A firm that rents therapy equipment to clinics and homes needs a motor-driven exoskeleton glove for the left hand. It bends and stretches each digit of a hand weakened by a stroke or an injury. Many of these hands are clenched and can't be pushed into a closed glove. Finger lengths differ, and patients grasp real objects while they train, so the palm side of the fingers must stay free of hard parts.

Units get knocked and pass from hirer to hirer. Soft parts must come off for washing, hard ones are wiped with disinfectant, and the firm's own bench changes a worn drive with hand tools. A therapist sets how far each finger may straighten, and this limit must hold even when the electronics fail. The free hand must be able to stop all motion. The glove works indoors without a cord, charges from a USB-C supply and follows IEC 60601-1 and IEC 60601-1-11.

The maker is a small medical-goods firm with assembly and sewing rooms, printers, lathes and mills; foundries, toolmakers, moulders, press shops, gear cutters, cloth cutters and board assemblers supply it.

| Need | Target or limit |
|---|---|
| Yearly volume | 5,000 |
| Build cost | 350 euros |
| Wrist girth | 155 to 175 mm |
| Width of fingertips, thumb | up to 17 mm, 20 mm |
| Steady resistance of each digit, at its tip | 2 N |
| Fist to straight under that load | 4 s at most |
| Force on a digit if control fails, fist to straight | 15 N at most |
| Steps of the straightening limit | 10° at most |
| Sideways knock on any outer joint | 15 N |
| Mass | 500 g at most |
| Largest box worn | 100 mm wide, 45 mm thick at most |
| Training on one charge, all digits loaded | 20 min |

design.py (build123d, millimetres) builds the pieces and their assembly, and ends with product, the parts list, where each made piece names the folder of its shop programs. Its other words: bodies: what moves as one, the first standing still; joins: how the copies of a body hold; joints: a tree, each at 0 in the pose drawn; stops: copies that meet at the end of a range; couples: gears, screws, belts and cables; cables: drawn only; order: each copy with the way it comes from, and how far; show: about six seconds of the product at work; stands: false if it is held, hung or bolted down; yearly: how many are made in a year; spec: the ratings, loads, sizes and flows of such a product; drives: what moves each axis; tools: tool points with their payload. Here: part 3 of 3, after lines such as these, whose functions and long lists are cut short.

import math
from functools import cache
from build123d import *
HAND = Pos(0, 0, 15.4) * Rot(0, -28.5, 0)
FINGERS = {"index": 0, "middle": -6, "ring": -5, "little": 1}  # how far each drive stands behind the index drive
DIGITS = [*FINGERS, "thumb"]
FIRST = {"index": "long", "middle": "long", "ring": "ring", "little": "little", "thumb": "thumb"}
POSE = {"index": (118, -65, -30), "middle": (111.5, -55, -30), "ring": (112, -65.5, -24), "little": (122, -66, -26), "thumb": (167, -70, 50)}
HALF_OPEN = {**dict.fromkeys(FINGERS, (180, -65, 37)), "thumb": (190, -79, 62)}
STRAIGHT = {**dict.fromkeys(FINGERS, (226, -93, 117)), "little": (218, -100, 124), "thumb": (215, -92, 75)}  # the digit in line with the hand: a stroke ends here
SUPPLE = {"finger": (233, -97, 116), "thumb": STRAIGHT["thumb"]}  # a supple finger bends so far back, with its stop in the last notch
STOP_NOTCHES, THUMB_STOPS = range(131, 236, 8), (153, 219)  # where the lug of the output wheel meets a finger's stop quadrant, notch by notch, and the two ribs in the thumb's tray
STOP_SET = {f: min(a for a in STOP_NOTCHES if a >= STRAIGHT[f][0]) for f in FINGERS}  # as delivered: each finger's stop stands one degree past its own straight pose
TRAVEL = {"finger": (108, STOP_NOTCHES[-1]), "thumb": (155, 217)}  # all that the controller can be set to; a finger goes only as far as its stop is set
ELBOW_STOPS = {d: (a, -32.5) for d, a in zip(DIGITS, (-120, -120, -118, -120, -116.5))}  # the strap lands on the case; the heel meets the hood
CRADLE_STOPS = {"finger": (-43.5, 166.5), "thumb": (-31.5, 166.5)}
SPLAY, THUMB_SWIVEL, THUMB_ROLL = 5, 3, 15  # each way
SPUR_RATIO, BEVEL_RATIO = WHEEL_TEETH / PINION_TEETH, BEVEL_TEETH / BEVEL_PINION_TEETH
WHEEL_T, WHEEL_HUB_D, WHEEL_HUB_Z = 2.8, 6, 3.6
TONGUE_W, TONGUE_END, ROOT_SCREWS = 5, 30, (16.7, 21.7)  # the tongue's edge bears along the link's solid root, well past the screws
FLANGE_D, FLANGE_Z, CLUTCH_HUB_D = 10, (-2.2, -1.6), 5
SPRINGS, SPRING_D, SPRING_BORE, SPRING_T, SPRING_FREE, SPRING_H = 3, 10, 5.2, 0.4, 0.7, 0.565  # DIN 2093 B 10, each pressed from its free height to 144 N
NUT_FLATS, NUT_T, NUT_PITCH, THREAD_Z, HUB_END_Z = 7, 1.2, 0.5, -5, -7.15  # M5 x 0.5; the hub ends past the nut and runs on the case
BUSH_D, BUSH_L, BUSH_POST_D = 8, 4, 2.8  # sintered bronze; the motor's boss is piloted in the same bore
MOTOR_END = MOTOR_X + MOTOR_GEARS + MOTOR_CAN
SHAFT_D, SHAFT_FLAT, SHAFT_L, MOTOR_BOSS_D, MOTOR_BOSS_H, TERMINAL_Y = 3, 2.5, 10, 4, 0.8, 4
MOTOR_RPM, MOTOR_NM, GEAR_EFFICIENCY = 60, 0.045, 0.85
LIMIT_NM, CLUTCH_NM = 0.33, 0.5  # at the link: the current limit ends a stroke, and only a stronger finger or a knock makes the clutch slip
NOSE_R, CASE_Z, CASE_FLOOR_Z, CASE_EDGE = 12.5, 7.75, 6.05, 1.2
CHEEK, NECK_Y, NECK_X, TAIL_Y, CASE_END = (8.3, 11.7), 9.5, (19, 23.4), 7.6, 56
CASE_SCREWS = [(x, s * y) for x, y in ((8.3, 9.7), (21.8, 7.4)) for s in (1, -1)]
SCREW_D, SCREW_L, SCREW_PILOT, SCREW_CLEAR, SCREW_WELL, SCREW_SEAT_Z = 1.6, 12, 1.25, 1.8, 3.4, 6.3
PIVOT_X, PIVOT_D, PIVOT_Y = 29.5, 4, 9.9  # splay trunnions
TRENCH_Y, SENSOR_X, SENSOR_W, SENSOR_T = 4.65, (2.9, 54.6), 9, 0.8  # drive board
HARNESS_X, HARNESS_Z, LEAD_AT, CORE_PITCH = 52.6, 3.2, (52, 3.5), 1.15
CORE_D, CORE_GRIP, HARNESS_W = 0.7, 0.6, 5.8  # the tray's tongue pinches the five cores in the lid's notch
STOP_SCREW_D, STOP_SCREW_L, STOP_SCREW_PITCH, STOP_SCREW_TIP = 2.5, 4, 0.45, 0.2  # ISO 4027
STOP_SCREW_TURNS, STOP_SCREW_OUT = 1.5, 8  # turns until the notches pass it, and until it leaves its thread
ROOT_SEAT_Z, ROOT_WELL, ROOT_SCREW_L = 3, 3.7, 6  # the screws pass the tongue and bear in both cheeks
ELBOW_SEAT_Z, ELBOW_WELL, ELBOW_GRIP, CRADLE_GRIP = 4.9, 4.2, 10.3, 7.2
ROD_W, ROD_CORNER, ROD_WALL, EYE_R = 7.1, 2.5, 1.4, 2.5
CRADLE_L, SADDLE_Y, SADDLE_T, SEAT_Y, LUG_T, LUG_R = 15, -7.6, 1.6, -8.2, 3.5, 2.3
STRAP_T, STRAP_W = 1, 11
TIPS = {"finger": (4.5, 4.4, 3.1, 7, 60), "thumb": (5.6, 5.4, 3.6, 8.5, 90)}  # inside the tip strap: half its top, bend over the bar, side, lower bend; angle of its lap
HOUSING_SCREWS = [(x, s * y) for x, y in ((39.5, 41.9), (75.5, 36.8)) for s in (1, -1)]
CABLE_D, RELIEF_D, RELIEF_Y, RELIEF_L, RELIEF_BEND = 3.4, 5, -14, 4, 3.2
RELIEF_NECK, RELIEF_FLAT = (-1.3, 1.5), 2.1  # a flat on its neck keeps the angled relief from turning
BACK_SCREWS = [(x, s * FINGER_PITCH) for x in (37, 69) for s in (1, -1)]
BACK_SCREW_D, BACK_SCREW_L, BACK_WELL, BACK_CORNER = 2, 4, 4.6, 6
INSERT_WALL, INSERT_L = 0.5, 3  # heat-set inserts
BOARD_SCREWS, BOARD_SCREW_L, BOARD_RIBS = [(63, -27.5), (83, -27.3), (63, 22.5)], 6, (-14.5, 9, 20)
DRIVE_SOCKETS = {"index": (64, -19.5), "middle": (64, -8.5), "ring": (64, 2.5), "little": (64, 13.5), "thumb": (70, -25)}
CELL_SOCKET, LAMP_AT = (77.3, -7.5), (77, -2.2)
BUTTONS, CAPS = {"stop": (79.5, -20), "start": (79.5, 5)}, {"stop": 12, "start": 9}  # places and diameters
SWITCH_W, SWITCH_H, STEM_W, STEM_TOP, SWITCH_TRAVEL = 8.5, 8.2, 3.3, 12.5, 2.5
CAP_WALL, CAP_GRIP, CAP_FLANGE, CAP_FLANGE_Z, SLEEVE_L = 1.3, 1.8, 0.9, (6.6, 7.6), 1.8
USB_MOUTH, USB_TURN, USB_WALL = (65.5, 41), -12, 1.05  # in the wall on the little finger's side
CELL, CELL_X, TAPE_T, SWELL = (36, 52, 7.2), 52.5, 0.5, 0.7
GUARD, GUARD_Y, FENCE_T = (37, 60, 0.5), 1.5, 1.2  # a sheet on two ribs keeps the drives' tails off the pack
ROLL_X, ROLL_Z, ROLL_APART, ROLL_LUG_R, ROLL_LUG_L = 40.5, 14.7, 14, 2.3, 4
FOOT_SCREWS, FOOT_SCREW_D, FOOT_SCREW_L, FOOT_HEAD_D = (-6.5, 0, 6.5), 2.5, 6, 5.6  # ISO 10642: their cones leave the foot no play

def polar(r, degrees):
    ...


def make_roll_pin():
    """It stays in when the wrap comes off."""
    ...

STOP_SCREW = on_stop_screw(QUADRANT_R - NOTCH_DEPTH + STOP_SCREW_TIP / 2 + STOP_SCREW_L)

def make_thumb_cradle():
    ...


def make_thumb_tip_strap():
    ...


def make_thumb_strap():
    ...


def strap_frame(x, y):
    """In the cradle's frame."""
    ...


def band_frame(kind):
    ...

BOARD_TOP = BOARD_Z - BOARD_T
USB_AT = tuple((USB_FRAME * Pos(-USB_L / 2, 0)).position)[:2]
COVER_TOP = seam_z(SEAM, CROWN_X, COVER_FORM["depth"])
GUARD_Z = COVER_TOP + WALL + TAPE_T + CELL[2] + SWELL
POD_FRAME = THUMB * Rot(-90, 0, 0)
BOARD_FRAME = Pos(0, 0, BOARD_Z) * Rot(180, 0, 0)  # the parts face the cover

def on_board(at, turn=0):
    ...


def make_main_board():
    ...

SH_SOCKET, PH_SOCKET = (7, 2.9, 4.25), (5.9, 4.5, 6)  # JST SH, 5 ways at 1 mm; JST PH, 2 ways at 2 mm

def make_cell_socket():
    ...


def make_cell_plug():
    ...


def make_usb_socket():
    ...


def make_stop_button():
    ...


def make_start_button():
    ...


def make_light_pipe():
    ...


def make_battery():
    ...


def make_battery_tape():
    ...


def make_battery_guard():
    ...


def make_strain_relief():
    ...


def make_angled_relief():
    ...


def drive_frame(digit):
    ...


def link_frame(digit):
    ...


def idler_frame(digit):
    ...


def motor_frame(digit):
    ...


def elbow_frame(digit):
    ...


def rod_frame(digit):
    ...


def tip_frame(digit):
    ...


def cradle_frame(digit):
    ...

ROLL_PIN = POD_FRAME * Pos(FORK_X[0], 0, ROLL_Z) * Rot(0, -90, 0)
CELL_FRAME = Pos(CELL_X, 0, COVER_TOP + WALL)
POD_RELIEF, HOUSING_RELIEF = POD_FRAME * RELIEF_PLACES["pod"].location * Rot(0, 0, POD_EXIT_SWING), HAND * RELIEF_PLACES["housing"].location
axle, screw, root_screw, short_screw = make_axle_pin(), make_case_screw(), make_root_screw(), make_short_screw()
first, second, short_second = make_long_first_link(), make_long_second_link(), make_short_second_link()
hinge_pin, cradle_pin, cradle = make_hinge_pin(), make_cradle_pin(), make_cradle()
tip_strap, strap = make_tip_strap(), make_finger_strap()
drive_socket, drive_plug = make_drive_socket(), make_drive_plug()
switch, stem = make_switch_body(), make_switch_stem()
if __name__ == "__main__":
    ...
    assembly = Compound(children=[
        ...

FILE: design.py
        *[link_frame(d) * Pos(x, 0, ROOT_SEAT_Z) * root_screw for d in DIGITS for x in ROOT_SCREWS],  # Root screw
        *[elbow_frame(d) * Pos(0, 0, ELBOW_SEAT_Z) * hinge_pin for d in DIGITS],  # Hinge pin
        ROLL_PIN * make_roll_pin(),  # Roll pin-1
        *[rod_frame(d) * second for d in DIGITS[:3]],  # Long second link
        *[rod_frame(d) * short_second for d in DIGITS[3:]],  # Short second link
        *[tip_frame(d) * Pos(0, 0, ROD_W / 2 + 0.03) * cradle_pin for d in DIGITS],  # Cradle pin
        *[cradle_frame(d) * cradle for d in FINGERS],  # Cradle
        cradle_frame("thumb") * make_thumb_cradle(),  # Thumb cradle-1
        *[cradle_frame(d) * strap_frame(STRAP_W / 2, SADDLE_Y) * tip_strap for d in FINGERS],  # Tip strap
        cradle_frame("thumb") * strap_frame(STRAP_W / 2, SADDLE_Y) * make_thumb_tip_strap(),  # Thumb tip strap-1
        *[cradle_frame(d) * band_frame("finger") * strap for d in FINGERS],  # Finger strap
        cradle_frame("thumb") * band_frame("thumb") * make_thumb_strap(),  # Thumb strap-1
        HAND * BOARD_FRAME * make_main_board(),  # Main board-1
        *[HAND * on_board(at) * short_screw for at in BOARD_SCREWS],  # Board screw
        *[HAND * on_board(at, 90) * drive_socket for at in DRIVE_SOCKETS.values()],  # Drive socket
        *[HAND * on_board(at, 90) * drive_plug for at in DRIVE_SOCKETS.values()],  # Drive plug
        HAND * on_board(CELL_SOCKET) * make_cell_socket(),  # Battery socket-1
        HAND * on_board(CELL_SOCKET) * make_cell_plug(),  # Battery plug-1
        HAND * on_board(USB_AT, -90 - USB_TURN) * make_usb_socket(),  # USB socket-1
        HAND * on_board(BUTTONS["stop"]) * switch,  # Stop switch-1
        HAND * on_board(BUTTONS["stop"]) * stem,  # Stop switch stem-1
        HAND * on_board(BUTTONS["stop"]) * Pos(0, 0, STEM_TOP - CAP_GRIP) * make_stop_button(),  # Stop button-1
        HAND * on_board(BUTTONS["start"]) * switch,  # Start switch-1
        HAND * on_board(BUTTONS["start"]) * stem,  # Start switch stem-1
        HAND * on_board(BUTTONS["start"]) * Pos(0, 0, STEM_TOP - CAP_GRIP) * make_start_button(),  # Start button-1
        HAND * Pos(*LAMP_AT, COVER_TOP - 0.08) * Rot(180, 0, 0) * make_light_pipe(),  # Light pipe-1
        HAND * CELL_FRAME * make_battery_tape(),  # Battery tape-1
        HAND * CELL_FRAME * Pos(0, 0, TAPE_T) * make_battery(),  # Battery-1
        HAND * Pos(CELL_X, GUARD_Y, GUARD_Z) * make_battery_guard(),  # Battery guard-1
        HOUSING_RELIEF * make_strain_relief(),  # Strain relief-1
        POD_RELIEF * make_angled_relief(),  # Angled relief-1
    ])


# ------------------------------------------------------------------ product
def point(frame, *at):
    return [round(v, 3) for v in (frame * Pos(*at)).position] if at else [round(v, 3) for v in frame.position]


def way(frame, *along):
    return [round(v, 5) for v in ((frame * Pos(*along)).position - frame.position).normalized()]


def kind_of(digit):
    return "thumb" if digit == "thumb" else "finger"


def copies(digit):
    """The names of one digit's copies."""
    n, thumb = DIGITS.index(digit) + 1, digit == "thumb"
    names = {key: f"{piece}-{n}" for key, piece in dict(
        lid="Case lid", tray="Case tray", board="Drive board", motor="Gear motor", shaft="Motor shaft", pinion="Bevel pinion", idler="Idler pinion",
        bevel="Bevel wheel", bush="Pinion bush", shim="Clutch shim", nut="Clutch nut", wheel="Output wheel", magnet="Angle magnet", hinge="Hinge pin",
        pin="Cradle pin", cradle="Cradle", tip="Tip strap", socket="Drive socket", plug="Drive plug", stop="Stop quadrant", lock="Stop screw", insert="Stop insert").items()}
    if thumb:
        names |= dict(tray="Thumb case tray-1", cradle="Thumb cradle-1", tip="Thumb tip strap-1")
    several = lambda piece, count: [f"{piece}-{count * (n - 1) + k + 1}" for k in range(count)]
    return dict(names, screws=several("Case screw", len(CASE_SCREWS)), axles=several("Axle pin", 2), linings=several("Friction washer", 2), root=several("Root screw", len(ROOT_SCREWS)),
                springs=several("Clutch spring", SPRINGS), first=f"Long first link-{n}" if n < 3 else f"{FIRST[digit].title()} first link-1", second=f"Long second link-{n}" if n < 4 else f"Short second link-{n - 3}",
                strap="Thumb strap-1" if thumb else f"Finger strap-{n}")


def hinge(name, on, moves, frame, span=None, **more):
    return {"name": name, "type": "hinge", "on": on, "moves": moves, "at": point(frame), "axis": way(frame, 0, 0, 1), **({"range": span} if span else {}), **more}


def put(what, frame, along, travel, **more):
    return {"put": what if isinstance(what, list) else [what], "from": way(frame, *along), "travel": travel, **more}


def stroke(digits, pose=None):
    """Drive, elbow and cradle of these digits, from the fist to this pose."""
    return {f"{d} {joint}": end - fist for d in digits for joint, fist, end in zip(("drive", "elbow", "cradle"), POSE[d], pose[d] if pose else POSE[d])}


bodies, joins, joints, stops, couples, drives, tools, cables, drive_steps = {"frame": []}, [], [], [], [], [], [], [], []
UP, DOWN = (0, 0, 1), (0, 0, -1)
POD_COPIES = ["Pod base-1", "Pod cover-1", "Pod screw-1", "Pod screw-2", "Angled relief-1"]
bodies["thumb pod"] = POD_COPIES  # it rolls freely: the wearer's thumb is the load that sets it
joints.append(hinge("thumb roll", "frame", "thumb pod", POD_FRAME * Pos(ROLL_X, 0, ROLL_Z) * Rot(0, 90, 0), [-THUMB_ROLL, THUMB_ROLL], holds_by="load", after={"thumb drive": stroke(["thumb"], STRAIGHT)["thumb drive"]}))
stops += [{"joint": "thumb roll", "at": s * THUMB_ROLL, "between": ["Pod base-1", "Thumb plate-1"]} for s in (-1, 1)]

for d in DIGITS:
    c, kind, (tongue, elbow, tip), F = copies(d), kind_of(d), POSE[d], drive_frame(d)
    bodies |= {f"{d} case": [c["lid"], c["tray"], c["board"], c["motor"], c["bush"], *c["screws"], *c["axles"]],
               f"{d} motor shaft": [c["shaft"], c["pinion"]],
               f"{d} idler gear": [c["idler"], c["bevel"], *c["linings"], c["shim"], *c["springs"], c["nut"]],
               f"{d} first link": [c["wheel"], c["magnet"], c["first"], c["hinge"], *c["root"]],
               f"{d} second link": [c["second"], c["pin"]],
               f"{d} tip": [c["cradle"], c["tip"], c["strap"]]}
    # The sensor reads the field's direction over a full turn, so the magnet is glued at any angle; the controller learns its zero at the slot's end toward the palm, which is fixed.
    joins += [[c["board"], c["lid"], "glue"], *[[axle, c["lid"], "press"] for axle in c["axles"]], [c["pinion"], c["shaft"], "glue"],
              [c["magnet"], c["wheel"], "glue"], [c["hinge"], c["first"], "stake"], [c["pin"], c["second"], "stake"],
              [c["strap"], c["tip"], "sew"], [c["plug"], c["socket"], "press"], [c["socket"], "Main board-1", "solder"]]
    swing, holder, base = (THUMB_SWIVEL, "thumb pod", "Pod base-1") if kind == "thumb" else (SPLAY, "frame", "Housing base-1")
    opened, freed = {f"{d} drive": STRAIGHT[d][0] - tongue}, {}
    if kind == "finger":  # the quadrant ends the stroke at its notch, whatever the controller does; the therapist sets it shorter for a small or contracted finger
        unlocked, notches = {f"{d} lock": 360 * STOP_SCREW_TURNS}, [STOP_NOTCHES[k] - STOP_SET[d] for k in (0, -1)]
        freed = {**unlocked, f"{d} stop": notches[1]}
        bodies |= {f"{d} case": [*bodies[f"{d} case"], c["insert"]], f"{d} stop": [c["stop"]], f"{d} lock": [c["lock"]]}
        joins.append([c["insert"], c["tray"], "press"])
        joints += [hinge(f"{d} lock", f"{d} case", f"{d} lock", F * STOP_SCREW, [0, 360 * STOP_SCREW_OUT], type="screw", pitch=STOP_SCREW_PITCH, comes_out=True),
                   hinge(f"{d} stop", f"{d} case", f"{d} stop", F, notches, holds_by=[c["lock"], c["stop"]], after=unlocked)]
        stops += [{"joint": f"{d} stop", "at": a, "between": [c["stop"], c["tray"]]} for a in notches]
    spans = {"elbow": [a - elbow for a in ELBOW_STOPS[d]], "cradle": [a - tip for a in CRADLE_STOPS[kind]]}
    # Splay, elbow and cradle swing freely: the wearer's digit is the load that sets them.
    joints += [hinge(f"{d} splay", holder, f"{d} case", F * Pos(PIVOT_X, 0) * Rot(-90, 0, 0), [-swing, swing], holds_by="load", after=opened),
               hinge(f"{d} drive", f"{d} case", f"{d} first link", F, [a - tongue for a in TRAVEL[kind]], **({"after": freed} if freed else {})),
               hinge(f"{d} idler", f"{d} case", f"{d} idler gear", idler_frame(d)),
               hinge(f"{d} motor", f"{d} case", f"{d} motor shaft", motor_frame(d)),
               hinge(f"{d} elbow", f"{d} first link", f"{d} second link", elbow_frame(d), spans["elbow"], holds_by="load", after={**freed, f"{d} drive": SUPPLE[kind][0] - tongue, f"{d} cradle": SUPPLE[kind][2] - tip}),
               hinge(f"{d} cradle", f"{d} second link", f"{d} tip", tip_frame(d), spans["cradle"], holds_by="load", after=opened)]
    stops += [{"joint": f"{d} splay", "at": -swing, "between": [c["lid"], base]}, {"joint": f"{d} splay", "at": swing, "between": [c["tray"], base]},
              {"joint": f"{d} elbow", "at": spans["elbow"][0], "between": [c["strap"], c["lid"]]}, {"joint": f"{d} elbow", "at": spans["elbow"][1], "between": [c["second"], c["first"]]},
              {"joint": f"{d} cradle", "at": spans["cradle"][0], "between": [c["strap"], c["second"]]}, {"joint": f"{d} cradle", "at": spans["cradle"][1], "between": [c["cradle"], c["second"]]}]
    couples += [{"follows": f"{d} idler", "drive": f"{d} drive", "ratio": -SPUR_RATIO, "between": [c["idler"], c["wheel"]]},
                {"follows": f"{d} motor", "drive": f"{d} idler", "ratio": -BEVEL_RATIO, "between": [c["pinion"], c["bevel"]]}]
    drives.append({"joint": f"{d} drive", "by": [c["motor"], c["shaft"]], "rated": round(MOTOR_NM * SPUR_RATIO * BEVEL_RATIO * GEAR_EFFICIENCY, 2), "peak": LIMIT_NM,
                   "speed": round(6 * MOTOR_RPM / (SPUR_RATIO * BEVEL_RATIO))})  # peak: the current limit; speed: without load, a quarter less at the rated torque
    tools.append({"on": c["cradle"], "at": point(cradle_frame(d), 0, SADDLE_Y - STRAP_T - TIPS[kind][3], 0), "payload_kg": 0.2})  # a finger's resistance, estimated
    drive_steps += [
        {"group": f"{d} motor", "steps": [{"put": [c["motor"], c["shaft"]]}, *[put(c[k], F, (-1, 0, 0), 12) for k in ("bush", "pinion")]]},
        {"group": f"{d} clutch", "steps": [{"put": [c["idler"]]}, *[put(copy, F, DOWN, 8) for copy in (c["linings"][0], c["bevel"], c["linings"][1], c["shim"], *c["springs"], c["nut"])]]},
        {"group": f"{d} wheel", "steps": [{"put": [c["wheel"]]}, put(c["magnet"], F, UP, 8)]},
        {"group": f"{d} tray", "steps": [{"put": [c["tray"]]}, *([put(c["insert"], F * STOP_SCREW, UP, 6), put(c["stop"], F, UP, 8), put(c["lock"], F * STOP_SCREW, UP, 8)] if freed else [])]},
        # The board comes with its harness; the motor's leads are soldered and the gears greased while the lid lies open.
        {"group": f"{d} drive", "steps": [{"put": [c["lid"]]}, put(c["axles"], F, UP, 18), put(c["board"], F, DOWN, 16), *[put(f"@{d} {k}", F, DOWN, 20) for k in ("wheel", "motor", "clutch", "tray")],
                                          put(c["screws"], F, UP, 15), put(c["first"], link_frame(d), (1, 0, 0), 20), put(c["root"], F, UP, 10),
                                          put(c["second"], elbow_frame(d), (0.5, -1, 0), 16), put(c["hinge"], F, UP, 12),
                                          put(c["cradle"], cradle_frame(d), (0, -1, 0), 8), put(c["pin"], F, UP, 9),
                                          *[{"put": [c[k]], "in_place": "threaded"} for k in ("tip", "strap")]]}]
    for s in (1, -1):  # motor leads
        cables.append({"d": 0.6, "finish": "red plastic" if s > 0 else "black plastic", "through": [
            [f"{d} case", point(F, MOTOR_END + 1.5, s * TERMINAL_Y, 0.9), way(F, *UP)], [f"{d} case", point(F, LEAD_AT[0], s * LEAD_AT[1], CASE_FLOOR_Z - SENSOR_T), way(F, *UP)]]})

for name in BUTTONS:
    title = name.title()
    bodies[f"{name} button"] = [f"{title} switch stem-1", f"{title} button-1"]
    joins += [[f"{title} switch-1", "Main board-1", "solder"], [f"{title} button-1", f"{title} switch stem-1", "press"]]
    joints.append({"name": f"{name} press", "type": "slide", "on": "frame", "moves": f"{name} button", "at": point(HAND * on_board(BUTTONS[name])), "axis": way(HAND, *UP),
                   "range": [0, SWITCH_TRAVEL], "holds_by": [f"{title} switch stem-1", f"{title} switch-1"]})
    stops += [{"joint": f"{name} press", "at": a, "between": [f"{title} switch stem-1", f"{title} switch-1"]} for a in (0, SWITCH_TRAVEL)]

WRAPS = ["Thumb side wrap-1", "Outer side wrap-1"]
TAB_COPIES = ["Palm tab-1", "Wrist tab-1", "Web tab-1"]
# The wrap comes off with the back plate after the four back screws; open, it folds aside for the driver. The pod stays on the housing.
UNDERLAPS, BACK_COPIES = ["Wrap underlap-1", "Wrap underlap-2"], {piece: [f"{piece}-{k + 1}" for k in range(len(BACK_SCREWS))] for piece in ("Back insert", "Back screw")}
FOOT_COPIES = {piece: [f"{piece}-{k + 1}" for k in range(len(FOOT_SCREWS))] for piece in ("Foot insert", "Foot screw")}
INSERT_COPIES = BACK_COPIES["Back insert"] + FOOT_COPIES["Foot insert"]
joins += [[*WRAPS, "sew"], *[[copy, WRAPS[0], "sew"] for copy in (*UNDERLAPS, "Web tab-1", "Back plate-1")], *[[copy, WRAPS[1], "sew"] for copy in (*TAB_COPIES[:2], "Back plate-1")],
          *[[copy, "Housing base-1", "press"] for copy in INSERT_COPIES], ["Roll pin-1", "Thumb plate-1", "stake"],
          ["Battery socket-1", "Main board-1", "solder"], ["USB socket-1", "Main board-1", "solder"], ["Battery plug-1", "Battery socket-1", "press"],
          ["Battery tape-1", "Housing cover-1", "glue"], ["Battery-1", "Battery tape-1", "glue"], ["Battery guard-1", "Housing cover-1", "glue"], ["Light pipe-1", "Housing cover-1", "glue"]]

DARK, BLACK, CLOTH = "#3d3e41 plastic", "#232426 plastic", "#151516 fabric"


def made(name, material, finish, **more):
    return {name: {"folder": name.lower().replace(" ", "_"), "material": material, "finish": finish, **more}}


def thread(male, d, pitch, frame, start, end):
    return {"male": male, "d": d, "pitch": pitch, "from": point(frame, 0, 0, start), "to": point(frame, 0, 0, end)}


def bought(name, what, material, finish, grams, **more):
    return {name: {"bought": what, "material": material, "finish": finish, "grams": grams, **more}}


N20, CABLE = "micro metal gear motor N20, 6 V, 60 rpm", "moulded strain relief of a 5-core cable 3.4"
SWITCHES = {"Stop": "PCB latching push switch 8.5 x 8.5, self-locking, 4 N, 50 V 0.5 A", "Start": "PCB push switch 8.5 x 8.5, momentary version, 4 N, 50 V 0.5 A"}
pieces = {}
for entry in [
        *[made(n, "PC-ABS", BLACK) for n in ("Housing base", "Housing cover")],
        *[made(n, "PC-ABS", DARK) for n in ("Pod base", "Pod cover")],
        *[made(n, "PA6-GF30", DARK) for n in ("Long first link", "Ring first link", "Little first link", "Thumb first link", "Long second link", "Short second link")],
        *[made(n, "PA6-GF30", "#2f3032 plastic") for n in ("Case lid", "Case tray", "Thumb case tray")], *[made(n, "PA6", "#2f3032 plastic") for n in ("Cradle", "Thumb cradle")], made("Back plate", "PA6", BLACK),
        made("Thumb plate", "PA6-GF30", "#151516 plastic"), made("Stop quadrant", "stainless steel 420", "blackened steel"),
        made("Stop button", "PC-ABS", "#c0281e plastic"), made("Start button", "PC-ABS", DARK), made("Battery guard", "PC", "clear"),
        made("Output wheel", "stainless steel 420", "blackened steel", threads=[thread(False, SCREW_D, 0.35, Pos(x, 0), -WHEEL_T / 2, WHEEL_T / 2) for x in ROOT_SCREWS]),
        *[made(n, "alloy steel 42CrMo4", "steel") for n in ("Bevel wheel", "Bevel pinion")], made("Clutch shim", "stainless spring steel 301", "steel"),
        made("Idler pinion", "alloy steel 42CrMo4", "steel", threads=[thread(True, CLUTCH_HUB_D, NUT_PITCH, Pos(), HUB_END_Z, THREAD_Z)]),
        made("Axle pin", "stainless steel 304", "polished steel"), *[made(n, "stainless steel 304", "blackened steel", set=True) for n in ("Hinge pin", "Cradle pin", "Roll pin")],
        *[made(n, "fabric", CLOTH) for n in ("Tip strap", "Thumb tip strap", "Finger strap", "Thumb strap", "Palm tab", "Wrist tab", "Web tab", "Wrap underlap")],
        *[made(n, "foam", CLOTH) for n in ("Thumb side wrap", "Outer side wrap")], made("Battery tape", "foam", "grey foam"), *[made(n, "FR4", "green") for n in ("Main board", "Drive board")],
        *[{n: {"bought": f"TAPPING 1.6x{SCREW_L}", "finish": "blackened steel"}} for n in ("Case screw", "Housing screw", "Pod screw")],
        {"Board screw": {"bought": f"TAPPING 1.6x{BOARD_SCREW_L}"}, "Root screw": {"bought": f"ISO7045 M1.6x{ROOT_SCREW_L}", "finish": "blackened steel"}},  # with thread locker
        bought("Stop screw", f"set screw ISO 4027 M{STOP_SCREW_D} x {STOP_SCREW_L}, cone point, with a nylon patch", "steel", "blackened steel", 0.1,
               threads=[thread(True, STOP_SCREW_D, STOP_SCREW_PITCH, Pos(), 0, (STOP_SCREW_D - STOP_SCREW_TIP) / 2 - STOP_SCREW_L)]),
        {"Foot screw": {"bought": f"ISO10642 M{FOOT_SCREW_D}x{FOOT_SCREW_L}", "finish": "blackened steel"}},  # with a nylon patch
        {n: {"bought": f"INSERT M{d}x{INSERT_L}"} for n, d in (("Stop insert", STOP_SCREW_D), ("Foot insert", FOOT_SCREW_D))},
        bought("Pinion bush", f"sintered bronze bush {MOTOR_BOSS_D} x {BUSH_D} x {BUSH_L}", "sintered bronze SINT-A50, oil-soaked", "bronze", 1.0),
        {"Back screw": {"bought": f"ISO7045 M{BACK_SCREW_D}x{BACK_SCREW_L}", "finish": "blackened steel"}, "Back insert": {"bought": f"INSERT M{BACK_SCREW_D}x{INSERT_L}"}},
        bought("Gear motor", N20, "steel", "zinc steel", 8.5), bought("Motor shaft", N20, "steel", "steel", 1.5),
        bought("Clutch spring", "disc spring DIN 2093 B, 10 x 5.2 x 0.4, 209 N", "spring steel", "blackened steel", 0.18, flexible=True),
        bought("Friction washer", "thrust washer 5.1 x 10 x 0.2, phosphor bronze", "phosphor bronze", "bronze", 0.1),
        bought("Clutch nut", "thin panel nut M5x0.5, hexagon 7, 1.2 thick, steel", "steel", "zinc steel", 0.21, threads=[thread(False, CLUTCH_HUB_D, NUT_PITCH, Pos(), 0, NUT_T)]),
        bought("Angle magnet", "ring magnet 12 x 6 x 2, magnetised across, neodymium", "neodymium", "nickel", 1.3),
        bought("Drive socket", "JST SH board socket BM05B-SRSS-TB, 5 ways, 1 A", "PA6", "white plastic", 0.15), bought("Drive plug", "JST SH plug SHR-05V-S, 5 ways, 1 A", "PA6", "white plastic", 0.1),
        bought("Battery socket", "JST PH board socket B2B-PH-K, 2 ways, 2 A", "PA6", "white plastic", 0.2), bought("Battery plug", "JST PH plug PHR-2, 2 ways, 2 A", "PA6", "white plastic", 0.15),
        bought("USB socket", "USB-C receptacle USB4125, 5 V, 3 A", "stainless steel 304", "steel", 0.7), bought("Light pipe", "panel light pipe 2 mm", "PC", "clear", 0.1),
        *[e for n, what in SWITCHES.items() for e in (bought(f"{n} switch", what, "PA6", "black plastic", 0.97), bought(f"{n} switch stem", what, "acetal (POM)", "blue plastic", 0.13))],
        bought("Battery", "lithium polymer pack 2S, 7.4 V, 0.7 Ah, with protection and balancing board and thermistor", "lithium cell", "aluminium", 29),
        bought("Strain relief", CABLE, "TPE", "black rubber", 0.1), bought("Angled relief", "angled " + CABLE, "TPE", "black rubber", 0.15)]:
    pieces |= entry

# Electrics
# USB-C 5 V, 1 A at most -> charger BQ25886, 0.4 A -> fuse 2 A -> battery 7.4 V, 0.7 Ah (own protection board), by two leads and a JST PH plug (2 A).
# The charger's status pin lights an amber lamp from the USB supply, also when the glove is off: on while charging, dark when full, blinking at a fault; the controller reads it too.
# Charger's SYS pins -> MOSFET -> main rail 7.4 V, 1 A at most; so the load takes nothing from the charge current and doesn't mask its end.
# The start button turns the MOSFET on, and the controller holds it on; it lets go after five idle minutes or at 6.6 V, and the whole rail is then dead.
# The latching stop button lies in series with both and cuts the rail without the controller; released, it leaves the glove off.
# Main rail -> 3.3 V regulator, 0.5 A -> ESP32-S3 controller with radio, the start button, the green lamp and five MA710 angle sensors.
# Main rail -> three DRV8833 double bridges (1.5 A each). While a USB cable is in, a transistor holds them asleep, and the charger's PG pin tells the controller.
# A 1.5 ohm shunt limits each motor to 0.13 A, 0.33 N m at the link; the controller reads it and ends a stroke that meets resistance, or whose link lags its motor.
# Before the glove is put on, the controller feels for each finger's stop at a low current, and won't train if one stands beyond the prescribed angle.
# Each gear motor (6 V by PWM, 0.4 A at stall) hangs by two leads on its drive board, which carries the two-axis sensor over the rim of the output wheel's magnet.
# Each drive board reaches its JST SH plug (1 A) by five cores: two motor, 3.3 V, ground, angle as a pulse width. No brakes, no fan.
PLUG_TOP = BOARD_TOP - SH_SOCKET[2] - 2


def on_frame(at, along):
    return ["frame", point(HAND, *at), way(HAND, *along)]


def leaves_case(digit, k):
    F = drive_frame(digit)
    return [[f"{digit} case", point(F, HARNESS_X, k * CORE_PITCH, CASE_FLOOR_Z - SENSOR_T), way(F, *DOWN)], [f"{digit} case", point(F, CASE_END - 1, k * CORE_PITCH, HARNESS_Z), way(F, 1, 0, 0)]]


for k, colour in enumerate(("orange", "red", "black", "white", "brown"), -2):
    plugs = {d: on_frame((x, y + k, PLUG_TOP), UP) for d, (x, y) in DRIVE_SOCKETS.items()}
    u, v = tuple(polar(0.9, 72 * k))[:2]  # the core's place in the jacket
    runs = [*[[*leaves_case(finger, k), plugs[finger]] for finger in FINGERS],
            [*leaves_case("thumb", k), ["thumb pod", point(POD_RELIEF, u, v, -1.5), way(POD_RELIEF, *UP)], ["thumb pod", point(POD_RELIEF, RELIEF_BEND, v, RELIEF_NECK[1] + RELIEF_BEND - u), way(POD_RELIEF, 1, 0, 0)]],
            [*[["frame", point(HOUSING_RELIEF, u, v, z), way(HOUSING_RELIEF, *DOWN)] for z in (RELIEF_L, -1.5)], on_frame((76, -13 + u, -6.5 + v), (-1, 0, 0)), plugs["thumb"]]]
    cables += [{"d": CORE_D, "finish": f"{colour} plastic", "through": run} for run in runs]
cables += [
    # The thumb cable is 61 long between ends that stand 47 apart, for the pod's roll
    {"d": CABLE_D, "finish": "black rubber", "through": [["thumb pod", point(POD_RELIEF, RELIEF_BEND, 0, RELIEF_NECK[1] + RELIEF_BEND), way(POD_RELIEF, 1, 0, 0)],
                                                         ["frame", [101.5, -27, 85], [0, -0.1, -1]], ["frame", [98.5, -24, 69], [-0.45, 0.4, -0.8]],
                                                         ["frame", point(HOUSING_RELIEF, 0, 0, RELIEF_L), way(HOUSING_RELIEF, *DOWN)]]},
    # The battery's leads run round the start button, long enough for the cover to lie beside the base
    *[{"d": 1.1, "finish": colour, "through": [["frame", point(HAND * CELL_FRAME, CELL[0] / 2 - 2, CELL[1] / 2 + 1.5, TAPE_T + CELL[2] / 2 + s), way(HAND, 1, 0, 0)],
                                               *[on_frame((86.3, y, -10.5 + s), (0, -1, 0)) for y in (14, 0)],
                                               on_frame((CELL_SOCKET[0] + s, CELL_SOCKET[1], BOARD_TOP - PH_SOCKET[2] - 2), UP)]} for s, colour in ((1, "black plastic"), (-1, "red plastic"))]]

order = [
    *drive_steps,
    {"group": "board", "steps": [{"put": ["Main board-1"]}, put([*[copies(d)["socket"] for d in DIGITS], "Battery socket-1", "USB socket-1"], HAND, DOWN, 8),
                                 *[put([f"{n} switch-1", f"{n} switch stem-1"], HAND, DOWN, 8) for n in SWITCHES]]},
    {"group": "cover", "steps": [{"put": ["Housing cover-1"]}, put("Battery tape-1", HAND, UP, 20), put("Battery-1", HAND, UP, 20), put("Battery guard-1", HAND, UP, 20), put("Light pipe-1", HAND, DOWN, 26)]},
    {"group": "pod", "steps": [{"put": ["Pod base-1"]}, put("@thumb drive", POD_FRAME, DOWN, 25), put("Angled relief-1", POD_FRAME, DOWN, 10), put("Pod cover-1", POD_FRAME, DOWN, 25),
                               put(["Pod screw-1", "Pod screw-2"], POD_FRAME, UP, 16)]},
    {"group": "wrap", "steps": [{"put": [WRAPS[1]]}, put(WRAPS[0], Pos(), (0, -1, 0), 20), put(UNDERLAPS, Pos(), UP, 10), put(TAB_COPIES[:2], Pos(), (0, 0.4, 1), 15),
                                put(TAB_COPIES[2], Pos(), (-0.5, -1, 0), 8), put("Back plate-1", HAND, DOWN, 10)]},
    {"put": ["Housing base-1"]}, put(INSERT_COPIES, HAND, UP, 6),
    {"put": ["@board"], "path": [point(Rot(HAND.orientation), *move) for move in (polar(-2.2, 90 + USB_TURN), (0, 0, -25))]}, put([f"Board screw-{k + 1}" for k in range(len(BOARD_SCREWS))], HAND, DOWN, 12),
    *[put(f"@{finger} drive", HAND, DOWN, 25) for finger in FINGERS],
    put([*[copies(d)["plug"] for d in DIGITS], "Battery plug-1"], HAND, DOWN, 10), put("Strain relief-1", HAND, DOWN, 10), put(["Stop button-1", "Start button-1"], HAND, DOWN, 10), put("@cover", HAND, DOWN, 30),
    put([f"Housing screw-{k + 1}" for k in range(len(HOUSING_SCREWS))], HAND, UP, 18),
    put("Thumb plate-1", HAND, UP, 10), put(FOOT_COPIES["Foot screw"], HAND, UP, 8),
    put("@pod", POD_FRAME, DOWN, 12), put("Roll pin-1", ROLL_PIN, UP, 28),
    put("@wrap", HAND, (0.6, 1, 0.2), 120), put(BACK_COPIES["Back screw"], HAND, UP, 8)]

product = {
    "name": "Hand rehabilitation exoskeleton glove", "yearly": 5000, "stands": False,
    "pieces": pieces, "bodies": bodies, "joins": joins, "joints": joints, "stops": stops, "couples": couples, "drives": drives, "tools": tools, "cables": cables, "order": order,
    "show": [{"move": stroke(digits, pose), "seconds": seconds} for digits, pose, seconds in (
        (["thumb"], STRAIGHT, 0.8), (DIGITS[:2], HALF_OPEN, 0.8), (DIGITS[:2], STRAIGHT, 1), (DIGITS[2:4], HALF_OPEN, 0.8), (DIGITS[2:4], STRAIGHT, 1),
        (FINGERS, HALF_OPEN, 1), (FINGERS, None, 0.8), (["thumb"], None, 0.8))],
    "spec": {"grams": 370, "volts": 7.4, "loads": [
        {"joint": "index drive", "newton_metres": CLUTCH_NM},
        {"on": "Cradle-1", "newtons": 5, "way": way(rod_frame("index"), -1, 0, 0)}, {"on": "Thumb cradle-1", "newtons": 10, "way": way(rod_frame("thumb"), -1, 0, 0)},  # a digit that makes the clutch slip
        {"on": "Long first link-1", "newtons": 15, "way": way(elbow_frame("index"), *UP), "at": point(elbow_frame("index"))}]}}  # a knock on the hood
